**Background**

A small maker sells remote controlled vehicles as kits. Its customers are hobbyists and owners of cabins and large yards, who build the kit at home and order spares by post. The maker wants a battery-electric, remote controlled tracked snowcat that hauls a sledge and carries tools over snow where a person on foot sinks in. About 250 kits a year are planned.

**Goals**

- Carry 10 kg on a flat top, and pull 260 N at a rear hitch.
- Reach 6 km/h on the level. Owners who want more speed should get at least 10 km/h by exchanging a few parts.
- Climb a 20 degree slope with the payload, and turn on the spot.
- Press on the snow with at most 6 kPa with the payload (weight over the length and width of both tracks on the ground).
- Keep the hull at least 60 mm above the ground.
- Run for 1.5 hours at a mean of 250 W.
- Be visible, and light its own way, after dark.

**Constraints**

- Size at most 850 x 550 x 270 mm, to lie in a car boot under its cover.
- Mass at most 32 kg, so that two people lift it easily.
- 24 V supply, to suit the maker's chargers.
- The hitch takes a standard DIN 580 towing eye with an M8 thread.
- Use outdoors in wet snow and melt water, from -20 to 40 °C.
- Licence-free radio. The vehicle must stop its drive when the signal is lost.
- The owner has screwdrivers, hexagon keys and spanners, and no welder or press. Wearing parts must be replaceable one by one.
- The parts of one kit, bought items included, should cost the maker no more than 1,600 euros at this volume.

---

## What the sledge, the slope and the snow ask for

I plan on 28.5 kg, or 38.5 kg with the payload: 378 N. With a rolling resistance of a tenth of the weight, the two tracks together must give:

- Towing: 260 + 38 = 298 N.
- A 20 degree slope: 378 x 0.34 + 36 = 165 N.
- A turn on the spot, with friction of 0.8, a ground run of 413 mm and tracks 384 mm apart: 0.8 x 378 x 413 / (4 x 384) = 81 N a track, and 19 N for rolling.

Towing rules the drive. It also needs grip: 260 / 378 = 0.69 of the laden weight.

## Choices that set the layout

| Question | Chosen | Alternative | Why it loses |
|---|---|---|---|
| Energy | four 12 V 12 Ah sealed lead batteries, 14.6 kg | lithium pack, about 4 kg | dearer, and not to be charged below freezing; the lighter vehicle would need grip of 0.95 for the same pull |
| Battery place | two by two, flat on the floor | stacked in pairs | 110 + 2 x 95 = 300 mm, over the 270 limit |
| Hull | folded sheet, screwed | moulded tub | 250 a year doesn't pay for a mould of this size |
| Track | moulded links with screwed pins | rubber belt | one tear scraps the whole belt; a link is a cheap spare |
| Track width | 96 mm | 131 mm, which fills the 550 limit | pressure is already 4.8 kPa; longer wings only load the links more |
| Wheels | two rocking bogies a side | four fixed axles a side | a bump puts half the laden weight, 190 N, on one wheel; a bogie shares it between two until it meets its stop |

Larger 17 Ah batteries would add some 7 kg and break the mass limit.

## A hull that is its own frame

Two flat side walls of 2.28 mm aluminium stand 268 mm apart. The floor lies between them at 108 mm, and the walls hang on down to 70 mm to hold the track frames. Two M8 bolts a side go through the frame, a spacer, the wall and the floor's flange. They are also the bogies' pivots, so a frame comes off with two nuts once its track is open.

The payload rests on the lid, and five posts take it down to the floor. Magnets on the four corner posts hold the lid, so no tool is needed to reach the batteries.

## Keeping fifty links tight

The loop is 50 x 30.3 = 1,515 mm long. In 40 degrees of cooling, acetal shrinks against the aluminium frame by 1,515 x 0.000087 x 40 = 5.3 mm, and the bogies tighten the loop as they rock up to 15 degrees. A fixed idler would jam or throw the track.

So each idler slides on two blocks, each with a spring of 35 N (2.14 N/mm, compressed by 16.4 mm). Jack screws limit the recoil to 7 mm. The slots allow 16 mm in all. Taking out one worn link would need 30.3 / 1.9 = 16 mm, so all of that, and leave no recoil, so a worn track gets new links, not one link fewer.

## One motor a side, two pairs of gears

Two motors steer by their difference in speed, which gives the turn on the spot without clutches or brakes. The eight-tooth sprocket moves 242 mm of track a turn, an effective radius of 38.6 mm.

A 270 rpm/V motor turns at 6,480 rpm at 24 V. For a little over 6 km/h the reduction is 71/13 x 32/12 = 14.6, which gives 6.5 km/h without load. A single pair would need a wheel of 189 teeth; even at module 1 its radius is 95 mm, and the output axis lies only 30 mm above the floor.

| Per sprocket | N m |
|---|---|
| Slope of 20 degrees | 3.2 |
| Turn on the spot | 3.9 |
| Towing 260 N | 5.8 |
| Drive, lasting: 0.45 x 14.6 x 0.9 | 5.9 |
| Drive at the 22 A limit: 0.78 x 14.6 x 0.9 | 10 |

For the fast version, 21 and 63 teeth replace 13 and 71 on the same 42 mm centres: 8 to 1, and 11.8 km/h without load.

The wheels are acetal, on steel pinions. At the current limit the output gear's roots bear 417 N / (20 x 1.5 x 0.365) = 38 MPa, and acetal yields at about 65. The limit therefore guards them in a slow stall, but not against the rotor's momentum when a track stops dead. That shock, and the teeth's fatigue at the lasting 22 MPa, are still to be worked out.

The sprocket overhangs its bearing by 66 mm. With up to 359 N of track pull, 259 from the drive at its current limit and 100 from the springs at full recoil, the 12 mm shaft bears 359 x 66 / 170 = 139 MPa, less than half the yield of 420 stainless. But this bending reverses with every turn, so fatigue at the bearing's shoulder governs, and I haven't worked it out yet.

## What the main families are made of

| Pieces | Material | Process | What that asks of the shape |
|---|---|---|---|
| Hull, fenders, lid, skirts, bridges, covers | aluminium 5052-H32 | laser and bend; outer panels powder coated, walls and floor bare | stock gauges, a bend radius of one thickness, clinch nuts in flanges |
| Rocker plates | 5052-H32 | laser, bush seat reamed | flat |
| Gear cases, bearing and motor plates | 6061-T6 | milling | each bearing seat cut from the same side as its dowel holes |
| Track links (25,000 a year), wheels, idlers, sprockets, first gears | acetal | injection moulding | draft; bearing seats bored and the sprocket's hexagon broached afterwards |
| Output gears | acetal | hobbed from rod | teeth 20 mm wide without draft |
| Axles, sleeves, wheel spacers | 303 stainless | turning | an M4 thread in each axle end |
| Output shafts; layshafts | 420 stainless; C45 | turning, flats milled; layshaft teeth hobbed | hexagon seats |
| Tension blocks, lamp holders | PA12; the light bars' holders acrylic | powder printing; routing | no tooling |
| Lenses | acrylic | routing | flat backs |

Motors, controllers, batteries, foam, bearings, seals, switch, radio and screws are bought.

## Wires and water

I don't try to seal the hull. Water drains through the floor, and the electrics are sealed or covered, but for the light board, whose varnish isn't in the model yet. Each pair of batteries has its own 25 A fuse and meets the other at a 40 A switch in the floor, worked from behind. Supply leads drop through one grommet to the controllers, and three phase leads go to each motor. Most lamp wires run in the fenders. The two aerials end behind lenses, outside the metal.

## Building and mending it

The maker presses in clinch nuts, standoffs, dowels, bearings, bushes and seals before packing. The owner fits out the floor, sticks the foam and screws a gearbox to each wall, and joins walls, bulkhead, fenders and nose. The fender shells are also bonded. Track frames follow, then tracks, batteries and lid.

A motor comes out with its plate by four socket screws, which also opens the change gears. A link comes out by its pin screws.

## Check against the brief

- **Size:** met, about 750 x 480 x 239 mm with the idlers fully forward, of 850 x 550 x 270.
- **Mass:** met, 28.5 of 32 kg.
- **Payload:** to be tested. As a plain strip, the lid sags 7.6 mm between posts, with 12 mm free above the battery fuses. Above the receiver's leads only 3 mm are free, by the lid's edge, where the posts stand 450 mm apart and the folded lip carries the load; the sag there must be worked out.
- **Pull of 260 N:** missed without the payload, as I estimate that the nose then starts to lift at about 175 N. With the payload it lifts at about 270 N, a thin margin. The drive lasts at 2 x 5.9 / 0.0386 - 38 = 268 N; first gears of 14 and 70 teeth would give only 242 N. That is only 8 N to spare on a guessed rolling resistance, so the lasting pull is to be tested. The hitch must sit lower, so that the tracks slip before the nose lifts, laden or not; how low is to be worked out. Grip is to be tested.
- **Speed:** 6.5 and 11.8 km/h without load; 6 and 10 under load are to be tested.
- **Slope and turn:** met by the drive with the standard gears; with the fast pair, which lasts at 3.2 N m, the slope has no margin, the turn is for short spells only and the pull is missed: 2 x 3.2 / 0.0386 - 38 = 128 N. Whether the fast version may pull less is to be asked of the maker. Grip is to be tested. Holding on a slope is missed: there is no brake, so the vehicle rolls when switched off. Each drive needs a spring-applied brake that closes when power or signal is lost and holds, sledge and all, until the tracks slip: 0.8 x 378 x 0.0386 / 2 = 5.8 N m at the sprocket. Room for it beside the motors and gears is still to be found.
- **Ground pressure:** met, 378 N / (2 x 413 x 96 mm) = 4.8 kPa, of 6 allowed.
- **Clearance:** met for the hull, 70 mm at the walls and 108 mm at the floor, where 60 is asked. The track frames' side plates hang lower, to 36 mm.
- **Running time:** in doubt even at 20 °C. Emptied in 1.5 hours, sealed lead gives only about two thirds of its 576 Wh: 384, for the 375 needed. The battery's discharge curve must confirm that before release, and then a test. Missed at -20 °C, where lead gives about half of that: some 0.8 hours. So the batteries must start warm, and 10 mm of foam lines the walls beside them; whether they then give 375 Wh is to be tested.
- **Cold:** to be tested in one pose. With both bogies of a side at their stops at -20 °C, the loop needs 14.6 mm for the bogies, 5.3 for the cold and 2.3 for the sprocket's corners: 22.2 mm. With 4 mm of recoil it would have 17 to give, and pull tight. Each millimetre at the idler gives the loop 1.9, so the 7 mm that the jack screws allow make it 17 + 3 x 1.9 = 22.7 mm. That is only 0.5 mm to spare; this pose in the cold, and reversing, are to be tested.
- **Heat:** the springs take up the loop's growth at 40 °C; whether motors and controllers stay cool enough in the closed hull is to be tested.
- **Wet snow:** to be tested.
- **Supply, towing eye and radio:** met, with 24 V, a tapped M8 hole and a 2.4 GHz receiver; the transmitter is still to be chosen.
- **Lost signal:** met by the controllers' fail-safe, which goes to neutral.
- **Lights:** eight lamps make it visible. How far the white ones light the way, with 0.1 A x 24 V = 2.4 W in all, is to be tested.
- **Hand tools and single spares:** met, apart from the pressed and bonded parts. Bushes, bearings and seals are sold ready pressed into their rockers, wheels and gearbox parts, as the owner has no press.
- **Cost:** not costed; the kit must be priced against the 1,600 euros before release. Lead batteries, sheet without tooling and stock bearings serve it.

The track link worries me most. The bar that the sprocket pushes also ties its two halves. I estimate 40 MPa there at the rated drive on hard ground; at the current limit that could reach acetal's yield. So the bar must become thicker, or the limit lower. The link then gets the first test.

Open points, not yet in the model that follows:

- Release waits for the brakes, the lower hitch, the link's bar and the light board's varnish.

design.py (build123d, millimetres) builds the pieces and their assembly, and ends with product, the parts list, where each made piece names the folder of its shop programs. Its other words: bodies: what moves as one, the first standing still; joins: how the copies of a body hold; joints: a tree, each at 0 in the pose drawn; stops: copies that meet at the end of a range; loops: pins that close a linkage; couples: gears, screws, belts and cables; followers: pushed along until they touch; rolls: how it runs on the floor; springs: their two ends; cables: drawn only; order: each copy with the way it comes from, and how far; show: about six seconds of the product at work; along: threaded on before the wire is fixed; carries: the load of its use; yearly: how many are made in a year; spec: the ratings, loads, sizes and flows of such a product; drives: what moves each axis; tools: tool points with their payload. Part 1 of 3:

FILE: design.py
"""Remote-controlled tracked snowcat. x runs to its right, y forward and z up; outlines of the side are (y, z)."""
import functools
import itertools
import math

from build123d import *


# ---------------------------------------------------------------- sizes
SKIN, PLATE, ROCKER_T, HITCH_T = 1.52, 2.28, 3.04, 9.53  # stock gauges; each bend has a radius of one thickness
M4_CLEAR, M4_CLINCH, M3_CLINCH, M8_CLEAR = 4.5, 5.4, 4.2, 8.4
TAPPING_CLEAR, TAPPING_PILOT = 3.2, 2.3
LAMP_CLEAR, LAMP_PILOT = 2.5, 1.7
FLANGE, SCREW_EDGE = 17, 9.5
DRAFT, BORE_DRAFT, EDGE_BREAK, LEAD_IN, COUNTERSINK = 1, 0.6, 0.4, 0.5, 9
SHEET, BAR_STOCK, ACETAL = "aluminium 5052-H32", "aluminium 6061-T6", "acetal (POM)"
STAINLESS, FREE_STAINLESS, SHAFT_STEEL, GEAR_STEEL = "stainless steel 304", "stainless steel 303", "stainless steel 420", "steel C45"

# Hull
WALL_X = 136.5
WALL_IN = WALL_X - PLATE
FLANGE_IN = WALL_IN - SKIN
KEEL_Z, CLEARANCE, LEDGE_Z, DECK_Z = 70, 108, 211, 233
FLOOR_Z = CLEARANCE + PLATE
TAIL_Y, KNEE_Y, HEEL_Y, TOE_Y = -370.5, -348, -308, 193
REAR_NOTCH, FRONT_NOTCH = (71.5, 111), (80, 120)  # half widths at the floor and at the keel
CHIN_Y, CHIN_TOP, CHIN_SLOPE = 160, 134, 45.5
BROW_Y, NOSE_Y, NOSE_Z, NOSE_LIP = 165, 238, 135.5, 19  # the lip laps over the chin's top edge
REAR_SCREWS = [(-349.5, 161), (-341, 124), (-328, 103.5), (-309, 84.5)]
CHIN_SCREWS = [(182, 80), (227, 126)]
FLOOR_SCREWS = [(y, 93) for y in (-290, -75, 15, 105)]
FLOOR_FLANGE_Z = 77
APRON_SCREWS = [(x, 184) for x in (-55, 0, 55)]  # (x, y) of the chin's foot on the floor
HITCH_SCREWS = [(x, -335) for x in (-55, -20, 20, 55)]
HITCH_AT, HITCH_SIZE, HITCH_EYE = (0, -333), (126, 20), 18  # socket for a DIN 580 M8 towing eye, whose middle hangs so far under the floor
DRAINS, DRAIN_D = [(x, -175) for x in (-95, 95)], 6
BULKHEAD_Y, BULKHEAD_FLANGE_Z = -140, (114, 170)
SHELF_Z, SHELF_END, SHELF_X = 201, -208, 126  # it ends ahead of the motors, and inboard of what drips from the lid's seams
BULKHEAD_SCREWS = [(BULKHEAD_Y - SCREW_EDGE, z) for z in (130, 156)]
DOUBLER_W, DOUBLER_FOOT, DOUBLER_PITCH = 42, 75, 31
LID_Y, LID_X = (-352, 133), FLANGE_IN - 0.5
LID_LIP, ROOF_LIP = 16, 12
POST_X, POST_D, POST_H = 116, 12.7, DECK_Z - SKIN - FLOOR_Z  # posts that carry the lid from the floor
POST_BACK, MIDDLE_POST, POST_GUIDE, POST_THREAD = 12, (0, -155), 13.5, (10, 13)
TONGUE_W, TONGUE_L = 26, (17, 24)  # tongues of the rear and the front ledge that steady the posts
MAGNET, MAGNET_SEAT = (6, 3), (7.5, 6)

# Fenders
UNDER_Z, RAKE = 177.5, 5.2  # height of the underside at y = 0, and its fall toward the front
FENDER_X, LEAN = 231.5, 33
RIDGE_Y, BONNET = 142, 19.2  # where the roof breaks, and the fall of the front top
FENDER_FOOT_Y, FENDER_TOP_Y = (-338, 320), (-321, 309.5)
MARKER_GAP, MARKER_FOOT = (133, 146), 229
HEAD_SWEEP, TAIL_SWEEP = 18, 20
CHEEK_NOSE = [(352, 143.5), (338, NOSE_Z)]
FENDER_LIP, FENDER_LIP_Y, RELIEF = 13, (-300, 285), (2, 7)  # a brake can't close the box: the underside is a panel whose lip lies inside the flank
FENDER_SCREW_Y, STAY_SCREWS_Y, NOSE_SCREW_Y = -351, (-163.5, 6), 208
FENDER_FLANGE, FENDER_FLANGE_Y, STAY_W = 16, (-359, 148), 24  # two stays run from the roof down to the wall

# Lamps
STRIP_W, BOARD_T, LEAD_PITCH, LEAD_SLOT = 9, 1.6, 3.6, (9, 4.4)
STRIP_SEAT, SEAT_W = 5, 10  # tape, board and LEDs are 4.6 high at the most
SEAT_ENDS = {"bar": (2.5, 2.1), "corner": (1, 0.5), "marker": (1, 0.5)}  # play at each end of a strip, and the radius of its seat's corners
AERIAL_PASS, AERIAL_OFF, AERIAL_GROOVE = 1.8, 1.3, (2.2, 4)  # an aerial passes the strip's end, and lies in a groove of the lens
STRIP_L = {"bar": 252, "corner": 72, "marker": 43}
LENS_T, LENS_EDGE, LENS_CORNER = 8, 3, 4.5
BAR_LENS, TAIL_LENS, MARKER_LENS = (262, 16), (84, 16), (51, 11, 6)
TAIL_BAR_T, TAIL_BAR_BACK, TAIL_BAR_RIB, TAIL_BAR_EDGE = 10, 2, 10.5, 1.5  # the tail bar's lens: a thin back, and a rib along its top
FINGER_NOTCH = (49, 32, 4)  # half widths and depth of the notch under that rib, by which the lid is lifted
HEAD_LENS = (87, 14.5, 18)  # length, height inboard, height outboard
BAR_FACE_Y, BAR_DEPTH, BAR_H = (-353, 137), 8, 19
TAPE_L, TAPE_W, TAPE_T, TAPE_X = 115, 6, 0.6, 66  # foam tape lets a light bar grow between its panel and its LED strip
CORNER_LAMPS = {"head": (179, 10.5, 8.5), "tail": (182, 15, 9.5)}  # middle x, set back, height
HOLDER_DEPTH, HOLDER_WALL, HOLDER_FOOT = 14, 7, 7
LAMP_SCREWS = [(-20, 9.5), (26, 9.5)]  # outward of and behind the middle of the holder's face
MARKER_X, MARKER_WALL = 160.2, (1.5, 24)  # its end walls close the gap beside the roof bar

# Tracks
TRACK_X, LINKS, PITCH, PIN_Z = 192, 50, 30.3, 8
GROUND_PIN_Y, REAR_LINKS = 186, 22  # a pin of the ground run, and the links from it round the sprocket to the first of the upper run
UPPER_FALL, TRACK_TRAVEL = 6, 11 * PITCH  # the first link's way along the upper run
LINK_HALF, KNUCKLE_R, HINGE_GAP, HINGE_RANGE = 48, 3.5, 4.3, (-86, 74)  # a hinge folds until the grousers or the horns meet
WINDOW_X, KNUCKLE_X, KNUCKLE_PLAY = 7, (14, 24, 33), 0.3
WING_Y, WING_TIP = 5.5, ((LINK_HALF, 15), (38, PITCH - HINGE_GAP))
BAR_Y, BAR_R = 22.8, 2.8  # the bar that the sprocket drives
HORN_X, HORN_H, GROUSER_H = 12.7, 17, 5.5
CLEATS, CLEAT_SIZES = [(28.5, 2.5, 4), (16.6, 26.5, 25.8)], [(4, 11.5), (3, 4.5)]  # x, y of the root and of the tip; their sizes
PIN_L, PIN_THREAD, PIN_BORE, PIN_PILOT, EYE_BORE = 25, 6, 3, 2.5, 3.3

# Track frames
SKIRT_X, CREASE_OUT = 35, 12.5
FRAME_IN = SKIRT_X - SKIN
SKIRT_TOP, CREASE_Z, SKIRT_FOOT, TAB_Z, SKIRT_LIP = 105.5, (74, 62.5), 45.5, 36, 19
SKIRT_KINK_Y, SKIRT_RISE, SKIRT_ARC = -117.5, 18, 57
SKIRT_NOSE_Y, TABS_Y, TAB_L = 334.5, (-122, 157), (86, 67)
BRIDGE_SCREWS = [(-137, 103.5), (-212.5, 128.5), (-188, 79)]
BRIDGE_END, BRIDGE_RAMP = -228, (16, 9, 7)  # half width, length and fall of the lip that leads the track's horns onto the bridge
COVER_SCREWS = [(-229, 131), (-250, 90.5)]
BLOCK_SCREWS_Y = (255, 299.5)
PIVOT_Y, PIVOT_Z = (-122, 155), 89.5
WHEEL_R, WHEEL_W, WHEEL_ARM, IDLER_R, SPOKES = 42, 20, 68, 31, 5
WHEEL_Z = PIN_Z + KNUCKLE_R + WHEEL_R
IDLER = (322.8, 91)  # where its springs hold it in a track without play
ROCKER_X, ROCKER_END_R = 16, 10
ROCKER_HUB_R, BUSH_SEAT = 13, 16
ROCK, STOP_ARMS, STOP_R, BRIDGE_LIFT = 15, (28, 62), 5, 2  # at this angle a rocker's shoulder lies flat on the skirt's lip or the bridge
SLEEVE_D, SLEEVE_BORE, BUSH_BORE, BUSH_D, BUSH_PLAY, BUSH_PRESS = 11.85, 8.2, 12, 19, 0.25, 0.08
PIVOT_WASHER = (M8_CLEAR, 16, 1.6)  # one at each end of the sleeve spreads the bolt's 7.5 kN (12 N m) on the skirt
SLEEVE_X = FRAME_IN - PIVOT_WASHER[2]
BUSH_L = SLEEVE_X - ROCKER_X - ROCKER_T - BUSH_PLAY
PIVOT_BOLT_L, PIVOT_THREAD = 110, 22
SPACER_D, SPACER_L = 25, TRACK_X - SKIRT_X - WALL_X - PLATE
B608, B6001, SEAL = (8, 22, 7), (12, 28, 8), (12, 22, 4)  # bore, outside, width
WHEEL_SEAT = B608[1] - 0.08
AXLE_D, AXLE_THREAD, AXLE_DRILL, AXLE_PLAY = 7.98, 9, 12, 0.3  # it slips through a 608 bearing
WHEEL_AXLE_L, IDLER_AXLE_L = 2 * ROCKER_X - AXLE_PLAY, 41
WHEEL_SPACER = (11, 8.1, WHEEL_W - 2 * B608[2])  # between the inner rings, and on each side of them
BLOCK_Y, BLOCK_H, BLOCK_X = (238, 334), 15, FRAME_IN - 0.2
BLOCK_BODY, BLOCK_BOSS, BLOCK_WEB, BLOCK_PLAY = (20, 13), 8.5, 3, 0.3  # height and thickness behind the nose; half length of the axle's boss
SLIDE_NUT_L, SLIDE_STEM, SLIDE_HEAD = 7.94, (11, 13.5), (18, 2.5)  # widths and heights of the T-shaped nuts that a block slides on
TENSION, WEAR = 7, 9  # the slots let the idler back and forward: more in all than the 15.2 that one link makes
# The springs take up the pins' play (7.5) and keep 30 N in the upper run. With the recoil the loop gives 22.7 in all: 2.3 for the sprocket's polygon,
# 14.6 for both bogies at their stops, and 5.3 for 40 degrees of cold
SPRING_WIRE, SPRING_D, SPRING_COILS, SPRING_FREE, RECOIL = 1.2, 11, 9, 41, 7
SPRING_L = BLOCK_SCREWS_Y[1] - BLOCK_SCREWS_Y[0] - SLIDE_NUT_L - WEAR - BLOCK_WEB
JACK_X, JACK_NUT_Y, JACK_L, JACK_OUT, NUT_ROOM = 29.2, -6.8, 25, 6, (7.3, 3.5)  # the jack screw ends the recoil; it is set once, and as the track wears

# Transmission: u runs from the output shaft to the motor, w inward from the wall
SPROCKET, SPROCKET_TEETH, SPROCKET_R, SPROCKET_W, SPROCKET_HUB = (-289, 140), 8, 42.5, 12, 22
PITCH_R = PITCH / 2 / math.sin(math.pi / SPROCKET_TEETH)
TRAIN_TILT = 30
FIRST, SECOND = (1, 13, 71), (1.5, 12, 32)  # module, pinion, wheel: 14.6 to 1; a first pair of 21 and 63 gives 8 to 1
SHIFT, BACKLASH = 0.3, 0.2  # only the layshaft's pinion is shifted; the motor's is a stock one
LAY_U = SECOND[0] * ((SECOND[1] + SECOND[2]) / 2 + SHIFT)
MOTOR_U = LAY_U + FIRST[0] * (FIRST[1] + FIRST[2]) / 2
BEARING_PLATE_T, CASE_T, MOTOR_PLATE_T = 12, 47, 9
SLOW_ROOM, FAST_ROOM = 25, 12.5  # depths of the two gear chambers
SLOW_CHAMBER = [(0, 53.5), (LAY_U, 25)]  # (u, diameter)
FAST_CHAMBER = [(LAY_U, 75), (MOTOR_U, 25)]  # it takes either first pair
KEY_GROOVE = (27, 6.35, 3)  # reach from the motor's axis, width, depth: the large pinion goes on after the motor plate, and a hexagon key comes this way to its set screw
LIGHTENING = (74, 40, 28)  # u, diameter, depth
RING_RELIEF = (17, 1)  # keeps the inner rings clear of the seats' floors
CASE_SCREWS = [(14, -30), (38, -19), (38, 19), (14, 30)]
CASE_DOWELS = [(22, 22.5), (22, -22.5)]
COVER_PLATE_SCREWS = [(-3, 21), (-3, -21), (55, 37), (55, -37)]
COVER_PLATE_DOWELS = [(70, 26), (70, -26)]
CASE_R, FAST_R, BOSS_R = 29.5, 40.5, 6.5
CASE_THREAD, CASE_DRILL, DOWEL, DOWEL_HOLE, DOWEL_SLIP, DOWEL_PRESS = 9, 12, (3, 12), 7, 3.03, 0.02
SEAT_608, SEAT_6001 = ((outside - 0.02, width) for _, outside, width in (B608, B6001))  # N7 seats
MOTOR_D, MOTOR_L, MOTOR_BASE, MOTOR_PCD, MOTOR_SHAFT, MOTOR_PILOT = 50, 55, 12, 30, (6, 20), (18, 2)  # 5055 outrunner, four M4 on a 30 circle
OUTPUT_GEAR_W, OUTPUT_GEAR_AT, FIRST_GEAR_W, FIRST_GEAR_AT = 20, 24, 8, 51.5
WEB, RIB, HUB_WALL = 3, 2.2, 3.5
GEAR_HEX, SPROCKET_HEX, HEX_PLAY = (12, 13.7), (10, 11.4), 0.05  # across the flats and the turned corners of the seats that drive the plastic wheels
SHOULDER_D, COLLAR_D, END_PLAY = 11.5, 15, 0.2
SPROCKET_AT = WALL_IN - TRACK_X
INNER_BEARING_AT, MOTOR_PLATE_AT = BEARING_PLATE_T + SLOW_ROOM, BEARING_PLATE_T + CASE_T
OUTPUT_ENDS, OUTPUT_THREAD = (SPROCKET_AT - SPROCKET_HUB / 2, INNER_BEARING_AT + B608[2]), (8.5, 11)  # depths of the M5 thread and its hole
LAY_ENDS, LAY_TEETH = (BEARING_PLATE_T - B608[2], MOTOR_PLATE_AT + B608[2]), (13.5, 34.5)
SPROCKET_SEAT, OUTPUT_SEAT, FIRST_SEAT = ((at - width / 2, at + width / 2) for at, width in
                                          ((SPROCKET_AT, SPROCKET_HUB), (OUTPUT_GEAR_AT, OUTPUT_GEAR_W), (FIRST_GEAR_AT, FIRST_GEAR_W)))
GEAR_CLIP, END_WASHER = (9, 18.5, 1.1), (5.3, 15, 1.2)  # DIN 6799: groove, outside, thickness; ISO 7093

# Electrics
BATTERY = (98, 151, 95)  # standard 12 V 12 Ah case with F2 tabs
BATTERY_X, BATTERY_Y, TAB_AT, TAB_TIP = 49.1, (-63.7, 87.5), (32, 62), (8.6, 5.4)  # the bank stands in the middle of the ground run
STRAP = (25, 1.5)
FOAM_T, FOAM_Y, FOAM_GAPS = 10, (-136, 157), (2, 20)  # foam on the walls beside the batteries; its gaps over the floor and under the fenders' underside
LOCATOR, LOCATOR_SCREWS = (35, 9, 14), 26
CONTROLLER, CONTROLLER_AT, CONTROLLER_SCREWS = (38, 58, 26), (33, -290), 44
SUPPLY_BOOTS, PHASE_BOOTS, HALL_BOOT, BOOT_Z = [(x, 9) for x in (-6, 6)], [(x, -24) for x in (-10, 0, 10)], (0, 24), 21  # (x, z) on its front; (x, y) on its top
BOOT_D, BOOT_L = 5.5, 2
FUSE_BOX, FUSE_BOX_AT, FUSE_BOX_SCREWS, FUSE_BOX_EARS = (50, 56, 22), (62, -175), 64, (74, 14, 6)
FUSE_WAYS, RETURNS_X, FUSE_WAY_Z = [6.5 * (k - 3.5) for k in range(8)], (-8, 8), 15  # its leads on the left side, and the batteries' returns on its front
BATTERY_FUSE, BATTERY_FUSES_AT, FUSE_LEAD_X = (34, 30, 14), [(-70.1, -100), (57, -30)], -11
SWITCH_CUTOUT, SWITCH_AT, SWITCH_DEPTH, SWITCH_STUDS_X, SWITCH_STUD = (37, 22), (0, -238), 26, (-10, 10), (10, 9)  # in the floor, worked from behind by the notch
CHARGE_CUTOUT, CHARGE_AT, CHARGE_DEPTH, CHARGE_PITCH = (17, 9), (113, -156), 16, 7.2
RECEIVER, RECEIVER_AT, PLUG, PLUG_TOP = (24, 36, 13), (113, -189), (2.6, 8), 20  # three 2.54 servo plugs, 14 long, stand in its bay
SERVO_PLUGS = [(x, -13) for x in (-6, 0, 6)]
LIGHT_BOARD, LIGHT_BOARD_AT, LIGHT_BOARD_HOLES, STANDOFF_L = (92, 56), (-78, -176), (84, 48), 6
LAMP_SOCKETS = [(-31.5 + 9 * k, 22) for k in range(8)]
SUPPLY_SOCKET, SIGNAL_SOCKET = (28, -22), (-4, -22)
GROMMET, GROMMET_LIP, GROMMET_AT = (20, 25, 30), 2, (-13, -181)  # bore, hole and outside
CABLE_CLIP, CLIP_EYE, CLIP_MOUTH = (12, 1.5), (9.6, 6.4, 5), 1.2  # side and thickness of its pad; width, height and length of its open eye
FENDER_CLIPS_Y, LEDGE_CLIPS, BOX_CLIPS_X = (-295, -110, 70, 240), [(x, -354) for x in (-70, 0, 70)], (-15, 15)
LID_CLIPS, LID_LOOP_Y = [(-40, -225), (0, -305)], -50  # the tail bar's leads run under the lid; their slack lies on the batteries, and they unplug at the board
BEND = 3.2  # a lead's bends, in diameters

MIN = (Align.CENTER, Align.CENTER, Align.MIN)
MAX = (Align.CENTER, Align.CENTER, Align.MAX)


# ---------------------------------------------------------------- slanted places
def tan(degrees):
    return math.tan(math.radians(degrees))


def under(y, lift=0):
    """Height of the fenders' underside, or of a plane lift above it."""
    return UNDER_Z - y * tan(RAKE) + lift * math.hypot(1, tan(RAKE))


def bonnet(y):
    return DECK_Z - (y - RIDGE_Y) * tan(BONNET)


def flank(y, z):
    """The point of the right fender's leaning side at y and z."""
    return (FENDER_X - (z - under(y, -SKIN)) * tan(LEAN), y, z)


def lining(y, z):
    """The point of that side's inner face."""
    return (flank(y, z)[0] - SKIN * math.hypot(1, tan(LEAN), tan(RAKE) * tan(LEAN)), y, z)


def fender_end(x, end):
    """y of the swept rear (0) or front (1) edge of a fender's underside."""
    return FENDER_FOOT_Y[end] + (FENDER_X - 2 - x) * (-tan(TAIL_SWEEP), tan(HEAD_SWEEP))[end]


def chin(z):
    return CHIN_Y + (z - KEEL_Z) / tan(CHIN_SLOPE)


def transom(z):
    """y of the rear panel, above and below its knee."""
    y, top = (TAIL_Y, LEDGE_Z) if z > FLOOR_Z else (HEEL_Y, KEEL_Z)
    return KNEE_Y + (y - KNEE_Y) * (z - FLOOR_Z) / (top - FLOOR_Z)


def snout(z):
    return NOSE_Y + (BROW_Y - NOSE_Y) * (z - NOSE_Z) / (LEDGE_Z - NOSE_Z)


def rise(y):
    """Height of the track frame's rising rear end."""
    return SKIRT_TOP + (SKIRT_KINK_Y - y) * tan(SKIRT_RISE)


def eaves(*ys):
    """Places of the screws along the top of the wall."""
    return [(y, under(y) - SCREW_EDGE) for y in ys]


def at_x(x, outline):
    return [(x, y, z) for y, z in outline]


def at_z(z, outline):
    return [(x, y, z) for x, y in outline]


def both_sides(half):
    """A symmetric outline from its right half."""
    return [*half, *[(-x, *rest) for x, *rest in reversed(half)]]


def gearbox(side):
    return Plane((side * WALL_IN, *SPROCKET), (0, 1, tan(TRAIN_TILT)), (-side, 0, 0))


def lamp_face(kind, side=1):
    """Middle of the face of a head or tail lamp's holder, square to the fender's underside, with z out of the lamp."""
    x, back, height = CORNER_LAMPS[kind]
    end, up = kind == "head", Vector(0, tan(RAKE), 1).normalized()
    a, b = (Vector(side * u, fender_end(u, end), under(fender_end(u, end), SKIN)) for u in (x, x + 1))
    along = (b - a).normalized() * side * (-1 if end else 1)
    return Plane(a - along.cross(up) * back + up * height, along, along.cross(up))


def lamp_screws(kind, side=1):
    """Where a head or tail lamp's two screws bear on the underside; z points out of the fender."""
    face, height, outward = lamp_face(kind, side), CORNER_LAMPS[kind][2], side if kind == "tail" else -side
    return [Plane(face.from_local_coords((outward * u, -height - SKIN, -behind)), face.x_dir, -face.y_dir) for u, behind in LAMP_SCREWS]


DOUBLER_SCREWS = [eaves(y - DOUBLER_PITCH / 2, y + DOUBLER_PITCH / 2) for y in PIVOT_Y]
UNDERSIDE_SCREWS, STAY_SCREWS = [*eaves(FENDER_SCREW_Y), *DOUBLER_SCREWS[0], DOUBLER_SCREWS[1][0]], eaves(*STAY_SCREWS_Y)
NOSE_SCREWS = [DOUBLER_SCREWS[1][1], *eaves(NOSE_SCREW_Y)]
PIVOTS = [(y, PIVOT_Z) for y in PIVOT_Y]
BLOCK_SCREWS = [(y, IDLER[1]) for y in BLOCK_SCREWS_Y]
LID_POSTS = [(side * POST_X, y - way * (BAR_DEPTH + POST_BACK)) for y, way in zip(BAR_FACE_Y, (-1, 1)) for side in (-1, 1)]
MOTOR_SCREWS = [(MOTOR_U + a * MOTOR_PCD / math.sqrt(8), b * MOTOR_PCD / math.sqrt(8)) for a in (-1, 1) for b in (-1, 1)]
BANK_X, BANK_FRONT, LOCATOR_OFF = BATTERY_X + BATTERY[0] / 2, BATTERY_Y[1] + BATTERY[1] / 2, LOCATOR[1] / 2 + 0.5
LOCATORS = [Location((side * x, y, FLOOR_Z), (0, 0, angle)) for side in (-1, 1) for x, y, angle in
            [(BATTERY_X, BANK_FRONT + LOCATOR_OFF, 0), (BANK_X + LOCATOR_OFF, BATTERY_Y[0] - 45, 90), (BANK_X + LOCATOR_OFF, BATTERY_Y[1] + 45, 90)]]
LOCATOR_HOLES = [tuple((spot * Pos(end * LOCATOR_SCREWS / 2, 0)).position)[:2] for spot in LOCATORS for end in (-1, 1)]
CONTROLLER_HOLES = [(side * CONTROLLER_AT[0], CONTROLLER_AT[1] + end * CONTROLLER_SCREWS / 2) for side in (-1, 1) for end in (-1, 1)]
FUSE_BOX_HOLES = [(FUSE_BOX_AT[0] + end * FUSE_BOX_SCREWS / 2, FUSE_BOX_AT[1]) for end in (-1, 1)]
STANDOFFS = [(LIGHT_BOARD_AT[0] + a * LIGHT_BOARD_HOLES[0] / 2, LIGHT_BOARD_AT[1] + b * LIGHT_BOARD_HOLES[1] / 2) for a in (-1, 1) for b in (-1, 1)]


# ---------------------------------------------------------------- features
def fold(thickness, metal, *outlines):
    """Folded sheet, from the sharp-cornered outlines of one of its skins. The metal lies on that side of the first outline;
    each later one begins with the stretch of an earlier edge from which it is bent."""
    faces = [[Vector(p) for p in outline] for outline in outlines]
    winding = [sum((a.cross(b) for a, b in zip(f, f[1:] + f[:1])), Vector()).normalized() for f in faces]
    inward = [winding[0] * math.copysign(1, winding[0].dot(Vector(metal)))]
    setbacks, bends = [{} for _ in faces], []

    def edge(i, k):
        a, b = faces[i][k], faces[i][(k + 1) % len(faces[i])]
        return a, b, winding[i].cross(b - a).normalized()

    def holds(i, k, point):
        a, b, _ = edge(i, k)
        return (point - a).length + (b - point).length - (b - a).length < 1e-7

    for j, face in enumerate(faces[1:], 1):
        i, k = next((i, k) for i in range(j) for k in range(len(faces[i])) if holds(i, k, face[0]) and holds(i, k, face[1]))
        out, onward = -edge(i, k)[2], edge(j, 0)[2]
        angle = math.atan2(onward.dot(inward[i]), onward.dot(out))
        radius = thickness * (2 if angle > 0 else 1)
        setbacks[i][k] = setbacks[j][0] = radius * math.tan(abs(angle) / 2)
        inward.append(inward[i] * math.cos(angle) - out * math.sin(angle))
        bends.append((i, k, j, out, math.copysign(radius, angle), abs(angle)))

    def corner(i, k):
        before = (k - 1) % len(faces[i])
        (s, u), (t, v) = ((setbacks[i].get(e, 0), edge(i, e)[2]) for e in (before, k))
        cosine = u.dot(v) if s and t else 0
        return faces[i][k] + (u * (s - t * cosine) + v * (t - s * cosine)) / (1 - cosine ** 2)

    flats = [[corner(i, k) for k in range(len(face))] for i, face in enumerate(faces)]
    for flat, way in zip(flats, inward):
        extrude(Face(Wire.make_polygon(flat)), thickness, dir=way)
    for i, k, j, out, radius, angle in bends:
        start, along = flats[i][k], out.cross(inward[i] * radius).normalized()
        stations = sorted((p - start).dot(along) for p in (start, flats[i][(k + 1) % len(flats[i])], *flats[j][:2]))
        a, b = (start + along * s for s in stations[1:3])
        section = Face(Wire.make_polygon([a, b, b + inward[i] * thickness, a + inward[i] * thickness]))
        revolve(section, Axis(a + inward[i] * radius, along), math.degrees(angle))


def holes(plane, spots, diameter, depth=None):
    """Holes square to the plane: through all, or depth deep behind it."""
    with BuildSketch(plane) as circles:
        with Locations(*spots):
            Circle(diameter / 2)
    extrude(circles.sketch, -(depth or 500), dir=plane.z_dir, both=not depth, mode=Mode.SUBTRACT)


def tapped(plane, spots, size, thread, drilled):
    """Blind M4 or M5 holes behind the plane."""
    holes(plane, spots, size, thread)
    holes(plane, spots, {4: 3.3, 5: 4.2}[size], drilled)


def turned(*profile, mode=Mode.ADD):
    """A (radius, z) outline revolved about z."""
    with BuildSketch(Plane.XZ) as section:
        Polygon(*profile, align=None)
    revolve(section.sketch, Axis.Z, mode=mode)


def bored(plane, spot, *steps):
    """A stepped bore behind the plane, as (diameter, depth) pairs, with a chamfered mouth."""
    for diameter, depth in steps:
        holes(plane, [spot], diameter, depth)
    mouth = steps[0][0] / 2
    with Locations(plane.location * Pos(*spot)):
        Cone(mouth - 0.1, mouth + LEAD_IN, LEAD_IN + 0.1, align=MAX, mode=Mode.SUBTRACT)


def hex_outline(flats):
    with BuildSketch() as outline:
        RegularPolygon(flats / 2, 6, major_radius=False)
    return outline.sketch


def belt(*circles):
    """The outline drawn taut round circles (x, y, radius), listed anticlockwise."""
    def touch(a, b):
        angle = math.atan2(b[1] - a[1], b[0] - a[0]) - math.acos((a[2] - b[2]) / math.dist(a[:2], b[:2]))
        return angle, *(Vector(c[0] + c[2] * math.cos(angle), c[1] + c[2] * math.sin(angle)) for c in (a, b))

    runs = [touch(a, b) for a, b in zip(circles, circles[1:] + circles[:1])]
    with BuildSketch() as outline:
        with BuildLine():
            for circle, (before, _, _), (angle, start, end) in zip(circles, runs[-1:] + runs, runs):
                CenterArc(circle[:2], circle[2], math.degrees(before), math.degrees((angle - before) % math.tau))
                Line(start, end)
        make_face()
    return outline.sketch


def gear_outline(module, teeth, shift):
    """Involute teeth of 20 degrees, the first on +x."""
    pitch_r = module * teeth / 2
    base_r, root_r, tip_r = pitch_r * math.cos(math.radians(20)), pitch_r + module * (shift - 1.25), pitch_r + module * (shift + 1)

    def point(radius, tooth, side):
        pressure = math.acos(min(1, base_r / radius))
        half = (math.pi / 2 + 2 * shift * tan(20) - BACKLASH / module / 2) / teeth + tan(20) - math.radians(20) - math.tan(pressure) + pressure
        angle = tooth * math.tau / teeth + side * half
        return (radius * math.cos(angle), radius * math.sin(angle))

    foot_r = max(base_r, root_r)
    with BuildSketch() as outline:
        with BuildLine():
            for k in range(teeth):
                for side in (-1, 1):
                    ThreePointArc(*(point(r, k, side) for r in (foot_r, 0.55 * foot_r + 0.45 * tip_r, tip_r)))
                    if foot_r > root_r:
                        Line(point(root_r, k, side), point(foot_r, k, side))
                RadiusArc(point(tip_r, k, -1), point(tip_r, k, 1), -tip_r)
                RadiusArc(point(root_r, k, 1), point(root_r, k + 1, -1), -root_r)
        make_face()
    return outline.sketch


def handed(side):
    if side < 0:
        mirror(about=Plane.YZ, mode=Mode.REPLACE)


# ---------------------------------------------------------------- hull
def make_side_wall():
    prow = TOE_Y + (under(272, -SKIN) - KEEL_Z) / tan(CHIN_SLOPE)
    case = [tuple(gearbox(1).from_local_coords(spot))[1:] for spot in CASE_SCREWS]
    with BuildPart() as wall:
        with BuildSketch(Plane.YZ):
            Polygon((TAIL_Y, under(TAIL_Y, -SKIN)), (KNEE_Y, FLOOR_Z), (HEEL_Y, KEEL_Z), (TOE_Y, KEEL_Z), (prow, under(prow, -SKIN)), align=None)
        extrude(amount=PLATE / 2, both=True)
        holes(Plane.YZ, REAR_SCREWS + CHIN_SCREWS + FLOOR_SCREWS + BULKHEAD_SCREWS + UNDERSIDE_SCREWS + STAY_SCREWS + NOSE_SCREWS + case, M4_CLEAR)
        holes(Plane.YZ, PIVOTS, M8_CLEAR)
        holes(Plane.YZ, [SPROCKET], 16)
    return wall.part


def make_doubler(end):
    """Stiffens the wall from a pivot bolt up to the fender."""
    rear, front = PIVOT_Y[end] - DOUBLER_W / 2, PIVOT_Y[end] + DOUBLER_W / 2
    with BuildPart() as doubler:
        with BuildSketch(Plane.YZ) as outline:
            Polygon((rear, DOUBLER_FOOT), (front, DOUBLER_FOOT), (front, under(front, -2.5)), (rear, under(rear, -2.5)), align=None)
            fillet(outline.vertices(), 4)
        extrude(amount=PLATE / 2, both=True)
        holes(Plane.YZ, DOUBLER_SCREWS[end], M4_CLEAR)
        holes(Plane.YZ, [PIVOTS[end]], M8_CLEAR)
    return doubler.part


def make_floor():
    rear, front = KNEE_Y + 6, chin(CLEARANCE) - 4
    deck = both_sides([(REAR_NOTCH[0] - 5, KNEE_Y), (REAR_NOTCH[0] - 3, rear), (WALL_IN, rear), (WALL_IN, front)])
    flange = [(-314, FLOOR_Z), (front - 6, FLOOR_Z), (chin(FLOOR_FLANGE_Z) - 4, FLOOR_FLANGE_Z), (-287, FLOOR_FLANGE_Z)]
    with BuildPart() as floor:
        fold(PLATE, (0, 0, -1), at_z(FLOOR_Z, deck), at_x(WALL_IN, flange), at_x(-WALL_IN, flange))
        holes(Plane.YZ, FLOOR_SCREWS, M4_CLINCH)
        holes(Plane.YZ, PIVOTS, M8_CLEAR)
        holes(Plane.XY, APRON_SCREWS + HITCH_SCREWS + CONTROLLER_HOLES + LID_POSTS + [MIDDLE_POST], M4_CLEAR)
        holes(Plane.XY, [HITCH_AT], 9)
        holes(Plane.XY, DRAINS, DRAIN_D)
        holes(Plane.XY, LOCATOR_HOLES, TAPPING_CLEAR)
        with BuildSketch(Plane.XY.offset(FLOOR_Z)):  # strap slots, which also drain the hull
            with Locations(*[(side * (BANK_X + 1), y) for side in (-1, 1) for y in BATTERY_Y]):
                SlotCenterToCenter(STRAP[0] + 1, 4, rotation=90)
            with Locations(SWITCH_AT):
                Rectangle(*SWITCH_CUTOUT)
        extrude(amount=-PLATE, mode=Mode.SUBTRACT)
    return floor.part


def lamp_ledge(edge_y, face_y, way):
    """The flange under a light bar, with a tongue for each of the lid's posts; the lamp shines toward way."""
    back, tip = (face_y - way * (BAR_DEPTH + behind) for behind in (0, TONGUE_L[way > 0]))
    outer, inner = POST_X + TONGUE_W / 2, POST_X - TONGUE_W / 2
    half = both_sides([(outer, edge_y), (outer, tip), (inner, tip), (inner, back)])
    return at_z(LEDGE_Z, half[-1:] + half[:-1])


def make_rear_panel():
    top, foot = REAR_NOTCH
    face = both_sides([(WALL_IN, TAIL_Y, LEDGE_Z), (WALL_IN, KNEE_Y, FLOOR_Z), (top, KNEE_Y, FLOOR_Z),
                       (top, transom(FLOOR_Z + 4), FLOOR_Z + 4), (top - 2, transom(FLOOR_Z + 4), FLOOR_Z + 4), (top - 2, KNEE_Y, FLOOR_Z)])
    foot_flange = [(2 - top, KNEE_Y), (top - 2, KNEE_Y), (top - 2, KNEE_Y + 26), (2 - top, KNEE_Y + 26)]
    upper = [(transom(z), z) for z in (114, 190)] + [(transom(186) + FLANGE, 186), (transom(119) + FLANGE, 119)]
    lower = [(transom(z), z) for z in (107, 73)] + [(transom(73) + 21, 76), (transom(107) + 15, 114)]
    legs = [[(side * top, KNEE_Y, FLOOR_Z), (side * WALL_IN, KNEE_Y, FLOOR_Z), (side * WALL_IN, HEEL_Y, KEEL_Z), (side * foot, HEEL_Y, KEEL_Z)] for side in (-1, 1)]
    with BuildPart() as panel:
        fold(SKIN, (0, 1, 0), face, lamp_ledge(TAIL_Y, BAR_FACE_Y[0], -1), at_z(FLOOR_Z, foot_flange), *legs,
             *[at_x(side * WALL_IN, flange) for side in (-1, 1) for flange in (upper, lower)])
        holes(Plane.YZ, REAR_SCREWS, M4_CLINCH)
        holes(Plane.XY.offset(FLOOR_Z + SKIN), HITCH_SCREWS, M4_CLEAR, SKIN)
        holes(Plane.XY.offset(FLOOR_Z + SKIN), [HITCH_AT], 9, SKIN)
        with BuildSketch(Plane.XY.offset(LEDGE_Z)):  # forks, as the panel comes from behind
            with Locations(*[(x, y + POST_GUIDE / 2) for x, y in LID_POSTS[:2]]):
                SlotCenterToCenter(POST_GUIDE, POST_GUIDE, rotation=90)
        extrude(amount=-SKIN, mode=Mode.SUBTRACT)
    return panel.part


def make_nose_panel():
    face = both_sides([(FLANGE_IN, BROW_Y, LEDGE_Z), (FLANGE_IN, NOSE_Y, NOSE_Z)])
    lip = [(-LID_X, NOSE_Y), (LID_X, NOSE_Y), (LID_X, NOSE_Y - NOSE_LIP), (-LID_X, NOSE_Y - NOSE_LIP)]
    gusset = [(snout(208), 208), (snout(143), 143), (215, 140), (161, 140), (161, 195)]
    with BuildPart() as panel:
        fold(SKIN, (0, 0, -1), face, lamp_ledge(BROW_Y, BAR_FACE_Y[1], 1), at_z(NOSE_Z, lip), at_x(FLANGE_IN, gusset), at_x(-FLANGE_IN, gusset))
        holes(Plane.YZ, NOSE_SCREWS, M4_CLINCH)
        holes(Plane.XY, LID_POSTS[2:], POST_GUIDE)
    return panel.part


def chin_strip(start, end):
    """A strip beside the chin, between these distances ahead of it."""
    low, high = KEEL_Z + 2, CHIN_TOP - 1.5
    return [(chin(low) + start, low), (chin(high) + start, high), (chin(high) + end, high), (chin(low) + end, low)]


def make_chin_panel():
    top, foot = FRONT_NOTCH
    half = [(FLANGE_IN, CHIN_TOP), (FLANGE_IN, KEEL_Z), (foot, KEEL_Z), (top, FLOOR_Z), (top, FLOOR_Z + 2.5), (top - 2, FLOOR_Z + 2.5), (top - 2, FLOOR_Z)]
    edge = chin(FLOOR_Z)
    apron = [(2 - top, edge), (top - 2, edge), (top - 2, edge - 24), (2 - top, edge - 24)]
    with BuildPart() as panel:
        fold(SKIN, (0, -1, 0), both_sides([(x, chin(z), z) for x, z in half]), at_z(FLOOR_Z, apron), at_x(FLANGE_IN, chin_strip(0, 23)), at_x(-FLANGE_IN, chin_strip(0, 23)))
        holes(Plane.YZ, CHIN_SCREWS, M4_CLEAR)
        holes(Plane.XY.offset(FLOOR_Z + SKIN), APRON_SCREWS, M4_CLINCH, SKIN)
    return panel.part


def make_mount_strip():
    """Backs the chin's flange where a blower or plough is bolted on."""
    with BuildPart() as strip:
        with BuildSketch(Plane.YZ) as outline:
            Polygon(*chin_strip(2.5, 23), align=None)
            fillet(outline.vertices(), 1.5)
        extrude(amount=PLATE / 2, both=True)
        holes(Plane.YZ, CHIN_SCREWS, M4_CLEAR)
    return strip.part


def make_hitch_plate():
    with BuildPart() as plate:
        with BuildSketch():
            with Locations(HITCH_AT):
                RectangleRounded(*HITCH_SIZE, 4)
        extrude(amount=HITCH_T)
        holes(Plane.XY, HITCH_SCREWS, 4)
        holes(Plane.XY, [HITCH_AT], 8)
    return plate.part


def make_bulkhead():
    """Closes the battery bay; its shelf carries the electrics."""
    low, high = BULKHEAD_FLANGE_Z
    face = both_sides([(x, BULKHEAD_Y, z) for x, z in ((SHELF_X, SHELF_Z), (SHELF_X, high + 3), (WALL_IN, high + 3), (WALL_IN, FLOOR_Z + 0.5))])
    shelf = [(-SHELF_X, BULKHEAD_Y), (SHELF_X, BULKHEAD_Y), (SHELF_X, SHELF_END), (-SHELF_X, SHELF_END)]
    flange = [(BULKHEAD_Y, low), (BULKHEAD_Y, high), (BULKHEAD_Y - FLANGE, high), (BULKHEAD_Y - FLANGE, low)]
    with BuildPart() as bulkhead:
        fold(SKIN, (0, -1, 0), face, at_z(SHELF_Z, shelf), at_x(WALL_IN, flange), at_x(-WALL_IN, flange))
        holes(Plane.YZ, BULKHEAD_SCREWS, M4_CLINCH)
        holes(Plane.XY, FUSE_BOX_HOLES, M4_CLINCH)
        holes(Plane.XY, STANDOFFS, M3_CLINCH)
        holes(Plane.XY, [MIDDLE_POST], POST_GUIDE)
        holes(Plane.XY, [GROMMET_AT], GROMMET[1])
        with Locations((*CHARGE_AT, SHELF_Z)):
            Box(*CHARGE_CUTOUT, 10, mode=Mode.SUBTRACT)
    return bulkhead.part


def make_lid():
    rear, front = BAR_FACE_Y[0] + BAR_DEPTH + 0.8, BAR_FACE_Y[1] - BAR_DEPTH - 0.8
    lip = [(rear, DECK_Z), (front, DECK_Z), (front, DECK_Z - LID_LIP), (rear, DECK_Z - LID_LIP)]
    with BuildPart() as lid:
        fold(SKIN, (0, 0, -1), at_z(DECK_Z, both_sides([(LID_X, y) for y in LID_Y])), at_x(LID_X, lip), at_x(-LID_X, lip))
    return lid.part


def make_fender(side):
    (rear_foot, front_foot), (rear_top, front_top), (gap_rear, gap_front) = FENDER_FOOT_Y, FENDER_TOP_Y, MARKER_GAP
    flank_outline = [(front_foot, under(front_foot)), (rear_foot, under(rear_foot)), (rear_top, DECK_Z), (gap_rear, DECK_Z),
                     (gap_rear, MARKER_FOOT), (gap_front, MARKER_FOOT), (gap_front, bonnet(gap_front)), (front_top, bonnet(front_top))]
    face, hem = [flank(y, z) for y, z in flank_outline], DECK_Z - ROOF_LIP
    tail, head = rear_top - (face[2][0] - FLANGE_IN) * tan(TAIL_SWEEP), front_top + (face[7][0] - FLANGE_IN) * tan(HEAD_SWEEP)
    roof = [*face[2:4], (FLANGE_IN, gap_rear, DECK_Z), (FLANGE_IN, tail, DECK_Z)]
    stays = [(y + end * STAY_W / 2, z) for y in STAY_SCREWS_Y[::-1] for end, z in ((1, hem), (1, under(y) - FLANGE), (-1, under(y) - FLANGE), (-1, hem))]
    roof_lip = [(tail, DECK_Z), (gap_rear, DECK_Z), (gap_rear, hem), *stays, (tail, hem)]
    cheek = [(gap_front, bonnet(gap_front)), (head, bonnet(head)), *CHEEK_NOSE, (160, NOSE_Z), (160, 170), (gap_front, 190)]
    with BuildPart() as fender:
        fold(SKIN, (-1, 0, 0), face, roof, [*face[6:], *at_x(FLANGE_IN, cheek[1::-1])], at_x(FLANGE_IN, roof_lip), at_x(FLANGE_IN, cheek))
        holes(Plane.YZ.offset(WALL_IN), NOSE_SCREWS, M4_CLEAR, SKIN)
        holes(Plane.YZ.offset(WALL_IN), STAY_SCREWS, M4_CLINCH, SKIN)
        handed(side)
    return fender.part


def flange_stretches():
    """From and to which y the underside's flange runs, between the roof's stays."""
    ends = [FENDER_FLANGE_Y[0], *(y + end * (STAY_W / 2 + SKIN) for y in STAY_SCREWS_Y for end in (-1, 1)), FENDER_FLANGE_Y[1]]
    return list(zip(ends[::2], ends[1::2]))


def make_fender_underside(side):
    """The reliefs at the ends of its lip drain the fender."""
    (rear, front), (gap, depth) = FENDER_LIP_Y, RELIEF
    lip = [lining(y, under(y) + z) for y, z in ((front, 0), (rear, 0), (rear, FENDER_LIP), (front, FENDER_LIP))]
    root, edge = lip[0][0], lining(0, under(0, SKIN))[0] - 0.2
    half = [[(root, y), (root - depth, y), (root - depth, y + way * gap), (edge, y + way * gap), (edge, fender_end(edge, end)), (WALL_IN, fender_end(WALL_IN, end))]
            for end, (y, way) in enumerate(((rear, -1), (front, 1)))]
    panel = [(x, y, under(y)) for x, y in half[0] + half[1][::-1]]
    flanges = [[(a, under(a)), (b, under(b)), (b, under(b) - FENDER_FLANGE), (a + 2, under(a + 2) - FENDER_FLANGE)] for a, b in flange_stretches()]
    with BuildPart() as underside:
        fold(SKIN, (0, 0, 1), panel, lip, *[at_x(WALL_IN, flange) for flange in flanges])
        holes(Plane.YZ.offset(WALL_IN), UNDERSIDE_SCREWS, M4_CLINCH, SKIN)
        for seat in lamp_screws("head") + lamp_screws("tail"):
            holes(seat, [(0, 0)], LAMP_CLEAR, 2 * SKIN)
        handed(side)
    return underside.part


def make_battery_locator():
    length, width, height = LOCATOR
    with BuildPart() as locator:
        with BuildSketch():
            RectangleRounded(length, width, 3)
        extrude(amount=height)
        chamfer(locator.edges().group_by(Axis.Z)[-1], 1.5)
        with GridLocations(LOCATOR_SCREWS, 0, 2, 1):
            Hole(TAPPING_PILOT / 2)
    return locator.part


# ---------------------------------------------------------------- lamps
def strip_seat(face, kind):
    """The recess for a lamp's LED strip, and the way for its leads."""
    play, corner = SEAT_ENDS[kind]
    with BuildSketch(face) as recess:
        RectangleRounded(STRIP_L[kind] + 2 * play, SEAT_W, corner)
    extrude(recess.sketch, -STRIP_SEAT, dir=face.z_dir, mode=Mode.SUBTRACT)
    with BuildSketch(face) as slot:
        SlotOverall(*LEAD_SLOT)
    extrude(slot.sketch, -25, dir=face.z_dir, mode=Mode.SUBTRACT)


def aerial_x(lamp):
    """Where an aerial comes through the holder of a tail or marker lamp, inboard of its middle."""
    return STRIP_L[{"tail": "corner"}.get(lamp, lamp)] / 2 + AERIAL_OFF


def aerial_groove(lamp):
    return (2 * aerial_x(lamp) + AERIAL_GROOVE[0], *AERIAL_GROOVE)


def make_bar_holder():
    with BuildPart() as holder:
        Box(2 * LID_X, BAR_H, BAR_DEPTH, align=MAX)
        strip_seat(Plane.XY, "bar")
    return holder.part


def make_lid_post():
    """Carries the lid; the four at its corners have a magnet that holds it."""
    with BuildPart() as post:
        Cylinder(POST_D / 2, POST_H, align=MIN)
        holes(Plane.XY.offset(POST_H), [(0, 0)], *MAGNET_SEAT)
        tapped(Plane.YX, [(0, 0)], 4, *POST_THREAD)
    return post.part


def make_corner_holder(kind, side):
    """Plugs an end of the fender and carries its head or tail lamp."""
    face, height = lamp_face(kind), CORNER_LAMPS[kind][2]
    leaning = Plane(flank(0, DECK_Z), z_dir=(1, tan(RAKE) * tan(LEAN), tan(LEAN)))
    top = {"head": Plane((0, RIDGE_Y, DECK_Z), z_dir=(0, tan(BONNET), 1)),
           "tail": Plane(flank(FENDER_TOP_Y[0], DECK_Z), z_dir=(-tan(TAIL_SWEEP) * tan(RAKE), tan(RAKE), 1))}[kind]
    with BuildPart() as holder:
        with BuildSketch(face):
            with Locations((0, -height)):
                Rectangle(130, 40, align=(Align.CENTER, Align.MIN))
        extrude(amount=-HOLDER_DEPTH)
        for limit in (leaning.offset(-SKIN - 0.5), top.offset(-SKIN - 0.3), Plane.YZ.offset(FENDER_X - 8), Plane.ZY.offset(-WALL_IN - 2)):
            split(bisect_by=limit, keep=Keep.BOTTOM)
        with Locations(face.location * Pos(0, HOLDER_FOOT - height, -HOLDER_WALL)):
            Box(130, 40, HOLDER_DEPTH, align=(Align.CENTER, Align.MIN, Align.MAX), mode=Mode.SUBTRACT)
        strip_seat(face, "corner")
        if kind == "tail":
            holes(face, [(-aerial_x(kind), 0)], AERIAL_PASS, HOLDER_WALL)
        for seat in lamp_screws(kind):
            holes(seat, [(0, 0)], LAMP_PILOT, SKIN + HOLDER_FOOT)
        handed(side)
    return holder.part


def make_marker_holder():
    """Fills the gap in a fender's ridge; its tongue is bonded under the roof."""
    width = MARKER_GAP[1] - MARKER_GAP[0] - 1.2
    with BuildPart() as holder:
        Box(MARKER_LENS[0], width, 7, align=MAX)
        with Locations((0, -width / 2, -SKIN)):
            Box(38, 15, 3.5, align=(Align.CENTER, Align.MAX, Align.MAX))
        with GridLocations(MARKER_LENS[0] - MARKER_WALL[0], 0, 2, 1):
            Box(MARKER_WALL[0], width, MARKER_WALL[1], align=MAX)
        strip_seat(Plane.XY, "marker")
        holes(Plane.XY, [(-aerial_x("marker"), 0)], AERIAL_PASS)
    return holder.part


def lens_outline(kind, side=1):
    with BuildSketch() as outline:
        if kind == "head":
            length, inboard, outboard = HEAD_LENS
            foot = 1 - CORNER_LAMPS["head"][2]
            corners = [(length / 2, foot), (length / 2, foot + inboard), (outboard * tan(LEAN) / 2 - length / 2 + 1, foot + outboard), (-length / 2 - 2, foot)]
            Polygon(*[(side * x, y) for x, y in corners][::side], align=None)
            fillet(outline.vertices(), 3.5)
        else:
            RectangleRounded(*{"bar": BAR_LENS, "tail": TAIL_LENS, "marker": MARKER_LENS[:2]}[kind], LENS_CORNER)
    return outline.sketch


def make_lens(kind, side=1):
    with BuildPart() as lens:
        extrude(lens_outline(kind, side), MARKER_LENS[2] if kind == "marker" else LENS_T, dir=(0, 0, 1))
        fillet(lens.edges().group_by(Axis.Z)[-1], LENS_EDGE)
        if kind in ("tail", "marker"):
            length, width, depth = aerial_groove(kind)
            with BuildSketch():
                SlotOverall(length, width)
            extrude(amount=depth, mode=Mode.SUBTRACT)
    return lens.part


def rib_outline():
    """The tail bar hangs under the lid, so that +y is down."""
    (mouth, roof, depth), foot = FINGER_NOTCH, TAIL_BAR_RIB - BAR_LENS[1] / 2
    with BuildSketch() as outline:
        Polygon(*both_sides([(BAR_LENS[0] / 2, -BAR_LENS[1] / 2), (BAR_LENS[0] / 2, foot), (mouth, foot), (roof, foot - depth)]), align=None)
        fillet(outline.vertices(), LENS_CORNER)
    return outline.sketch


def make_tail_bar_lens():
    with BuildPart() as lens:
        extrude(lens_outline("bar"), TAIL_BAR_BACK, dir=(0, 0, 1))
        extrude(rib_outline(), TAIL_BAR_T, dir=(0, 0, 1))
        fillet(lens.edges().group_by(Axis.Z)[-1], TAIL_BAR_EDGE)
    return lens.part


def make_led_strip(kind):
    with BuildPart() as strip:
        Box(STRIP_L[kind], STRIP_W, BOARD_T, align=MIN)
        holes(Plane.XY, [(-LEAD_PITCH / 2, 0), (LEAD_PITCH / 2, 0)], 1)
    return strip.part


def make_light_board():
    with BuildPart() as board:
        with BuildSketch():
            Rectangle(*LIGHT_BOARD)
            with GridLocations(*LIGHT_BOARD_HOLES, 2, 2):
                Circle(1.6, mode=Mode.SUBTRACT)
        extrude(amount=BOARD_T)
    return board.part

# ---------------------------------------------------------------- track frames
def make_skirt(side):
    """A side plate of a track frame, creased toward side; its flat upper face lies at x = 0."""
    (upper, lower), (long, short) = CREASE_Z, TAB_L
    face = [(314, upper), (-242, upper), (-256.5, 85.5), (-256.5, 128), (-227, rise(-227)), (SKIRT_KINK_Y, SKIRT_TOP), (SKIRT_KINK_Y + 1, SKIRT_TOP),
            (318, SKIRT_TOP), (320, SKIRT_TOP - 0.5), (SKIRT_NOSE_Y, IDLER[1] + BLOCK_H / 2), (SKIRT_NOSE_Y, IDLER[1] - BLOCK_H / 2)]
    tabs = [(y + half / 2, z) for y in TABS_Y for half, z in ((-long, SKIRT_FOOT), (-short, TAB_Z), (short, TAB_Z), (long, SKIRT_FOOT))]
    apron = [(286, lower), (-226.5, lower), (-205.5, SKIRT_FOOT), *tabs, (252.5, SKIRT_FOOT)]
    lip = [(0, SKIRT_KINK_Y + 3), (0, 316), (-SKIRT_LIP, 316), (-SKIRT_LIP, SKIRT_KINK_Y + 3)]
    with BuildPart() as skirt:
        fold(SKIN, (-1, 0, 0), at_x(0, face), at_x(0, face[:2]) + at_x(CREASE_OUT, apron[1::-1]), at_x(CREASE_OUT, apron), at_z(SKIRT_TOP, lip))
        holes(Plane.YZ, [SPROCKET], 2 * SKIRT_ARC)
        holes(Plane.YZ, BRIDGE_SCREWS + COVER_SCREWS + BLOCK_SCREWS, M4_CLEAR)
        holes(Plane.YZ, PIVOTS, M8_CLEAR)
        handed(side)
    return skirt.part


def make_frame_bridge():
    """Ties the two skirts together over the rear wheel."""
    deck = [(y, rise(y) + BRIDGE_LIFT) for y in (SKIRT_KINK_Y - 3, BRIDGE_END)]
    (half, length, fall), (y, z) = BRIDGE_RAMP, deck[1]
    ramp = [(-half, y, z), (half, y, z), (half, y - length, z - fall), (-half, y - length, z - fall)]
    flange = [*[(y, rise(y) + BRIDGE_LIFT) for y in (-124, -220)], (-220, 122), (-194, 72), (-182, 72), (-133, 97.5)]
    with BuildPart() as bridge:
        fold(SKIN, (0, 0, -1), both_sides(at_x(FRAME_IN, deck)), ramp, at_x(FRAME_IN, flange), at_x(-FRAME_IN, flange))
        holes(Plane.YZ, BRIDGE_SCREWS, M4_CLINCH)
    return bridge.part


def make_sprocket_cover(side):
    top = [(y, rise(y) + 0.5) for y in (-229, -283)]
    face = [*top, (-285, 159.5), (-302, 159), (-311, 151), (-310, 123), (-258, 85), (-242, 82), (-222, 118), (-222, 136)]
    with BuildPart() as cover:
        fold(SKIN, (-1, 0, 0), at_x(0, face), at_x(0, [(y, rise(y) + 0.5) for y in (-231, -281)]) + at_x(-16, [(y, rise(y) + 0.5) for y in (-281, -231)]))
        holes(Plane.YZ, COVER_SCREWS, M4_CLINCH)
        handed(side)
    return cover.part


def make_rocker(end):
    """A side of the rear (0) or front (1) bogie. Its shoulders are the stops; the rearmost lies under the sloping bridge."""
    def shoulder(way, roof_z, slope):
        headroom = (roof_z - PIVOT_Z) * math.cos(math.radians(slope)) - SKIN
        ends = [Vector(way * arm, headroom - STOP_R).rotate(Axis.Z, -way * ROCK - slope) for arm in STOP_ARMS[::-way]]
        return [(centre.X, centre.Y, STOP_R) for centre in ends]

    hub, (rear, front) = (0, 0, ROCKER_HUB_R), [(way * WHEEL_ARM, WHEEL_Z - PIVOT_Z) for way in (-1, 1)]
    roof = (SKIRT_TOP, 0) if end else (rise(PIVOT_Y[0]) + BRIDGE_LIFT, SKIRT_RISE)
    with BuildPart() as rocker:
        extrude(belt(hub, *shoulder(-1, *roof), (*rear, ROCKER_END_R)), ROCKER_T / 2, both=True)
        extrude(belt(hub, (*front, ROCKER_END_R), *shoulder(1, SKIRT_TOP, 0)), ROCKER_T / 2, both=True)
        holes(Plane.XY, [(0, 0)], BUSH_SEAT)
        holes(Plane.XY, [rear, front], M4_CLEAR)
    return rocker.part


def bush_profile():
    seat = (BUSH_SEAT + BUSH_PRESS) / 2
    return [(seat - EDGE_BREAK, -ROCKER_T), (seat, EDGE_BREAK - ROCKER_T), (seat, 0), (BUSH_D / 2, 0), (BUSH_D / 2, BUSH_L)]


def make_pivot_bush():
    with BuildPart() as bush:
        turned((BUSH_BORE / 2, -ROCKER_T), *bush_profile(), (BUSH_BORE / 2, BUSH_L))
    return bush.part


def make_tube(outside, bore, length):
    with BuildPart() as tube:
        Cylinder(outside / 2, length)
        chamfer(tube.edges().filter_by(GeomType.CIRCLE), EDGE_BREAK)
        Hole(bore / 2)
    return tube.part


def make_pivot_sleeve():
    return make_tube(SLEEVE_D, SLEEVE_BORE, 2 * SLEEVE_X)


def make_hull_spacer():
    return make_tube(SPACER_D, M8_CLEAR, SPACER_L)


def make_wheel_spacer():
    return make_tube(*WHEEL_SPACER)


def make_axle(length):
    with BuildPart() as axle:
        Cylinder(AXLE_D / 2, length)
        chamfer(axle.edges().filter_by(GeomType.CIRCLE), EDGE_BREAK)
        for end in (Plane.XY, Plane.YX):
            tapped(end.offset(length / 2), [(0, 0)], 4, AXLE_THREAD, AXLE_DRILL)
    return axle.part


def make_wheel_axle():
    return make_axle(WHEEL_AXLE_L)


def make_idler_axle():
    return make_axle(IDLER_AXLE_L)


def make_wheel(radius, stock=0):
    """A road wheel or an idler: rim, spokes and hub run the full width. stock: what the mould leaves in the bearings' seats."""
    hub, half = B608[1] / 2 + 2.5, WHEEL_W / 2
    with BuildPart() as wheel:
        with BuildSketch():
            Circle(radius)
        extrude(amount=half, both=True, taper=BORE_DRAFT)
        with BuildSketch() as windows:
            Circle(radius - 3)
            Circle(hub, mode=Mode.SUBTRACT)
            with PolarLocations(0, SPOKES):
                Rectangle(radius, 2.8, align=(Align.MIN, Align.CENTER), mode=Mode.SUBTRACT)
            fillet(windows.vertices(), 2.2)
        extrude(amount=half, both=True, taper=-DRAFT, mode=Mode.SUBTRACT)
        with BuildSketch():
            Circle(B608[1] / 2 - 1)
        extrude(amount=half, both=True, taper=-DRAFT, mode=Mode.SUBTRACT)
        for face in (Plane.XY, Plane.YX):
            if stock:
                with BuildSketch(face.offset(half - B608[2] + stock)):
                    Circle(WHEEL_SEAT / 2 - stock)
                extrude(amount=half, taper=-DRAFT, mode=Mode.SUBTRACT)
            else:
                bored(face.offset(half), (0, 0), (WHEEL_SEAT, B608[2]))
    return wheel.part


def make_tension_block():
    """Carries an end of the idler's axle. It slides on two nuts: its spring pushes off the rear one, and its jack screw meets the front one.
    x runs forward from the idler's axis, and z = 0 is the face that lies toward the skirt. All but its nose is"""
    (rear, front), nuts = ([y - IDLER[0] for y in ys] for ys in (BLOCK_Y, BLOCK_SCREWS_Y))
    (height, thickness), width, axle_end, jack = BLOCK_BODY, SLIDE_STEM[0] + 2 * BLOCK_PLAY, BLOCK_X - IDLER_AXLE_L / 2, JACK_X - BLOCK_X
    boss = BLOCK_X - ROCKER_X
    with BuildPart() as block:
        with BuildSketch() as outline:
            Polygon((rear, -height / 2), (0, -height / 2), (front, -BLOCK_H / 2), (front, BLOCK_H / 2), (0, height / 2), (rear, height / 2), align=None)
            fillet(outline.vertices(), 1.5)
        extrude(amount=-thickness)
        with BuildSketch():
            RectangleRounded(2 * BLOCK_BOSS, BLOCK_H, 4)
        extrude(amount=-boss)
        with Locations(*[(x + (TENSION - WEAR) / 2, 0) for x in nuts]):
            Box(SLIDE_NUT_L + TENSION + WEAR, width, thickness, align=MAX, mode=Mode.SUBTRACT)
        with Locations((nuts[0] + (SLIDE_NUT_L + SPRING_L) / 2, 0)):  # the spring's pocket
            Box(SPRING_L, width, SPRING_D + BLOCK_PLAY, align=MAX, mode=Mode.SUBTRACT)
        bored(Plane.YX.offset(boss), (0, 0), (B608[0] + 0.2, boss - axle_end), (M4_CLEAR, boss))
        holes(Plane.XY, [(0, 0)], 8.6, axle_end - BLOCK_WEB)
        holes(Plane.YZ.offset(front), [(0, jack)], M4_CLEAR, front - nuts[1])
        with Locations((JACK_NUT_Y - NUT_ROOM[1] / 2, 0)):
            Box(NUT_ROOM[1], NUT_ROOM[0], 4.2 - jack, align=MAX, mode=Mode.SUBTRACT)
    return block.part
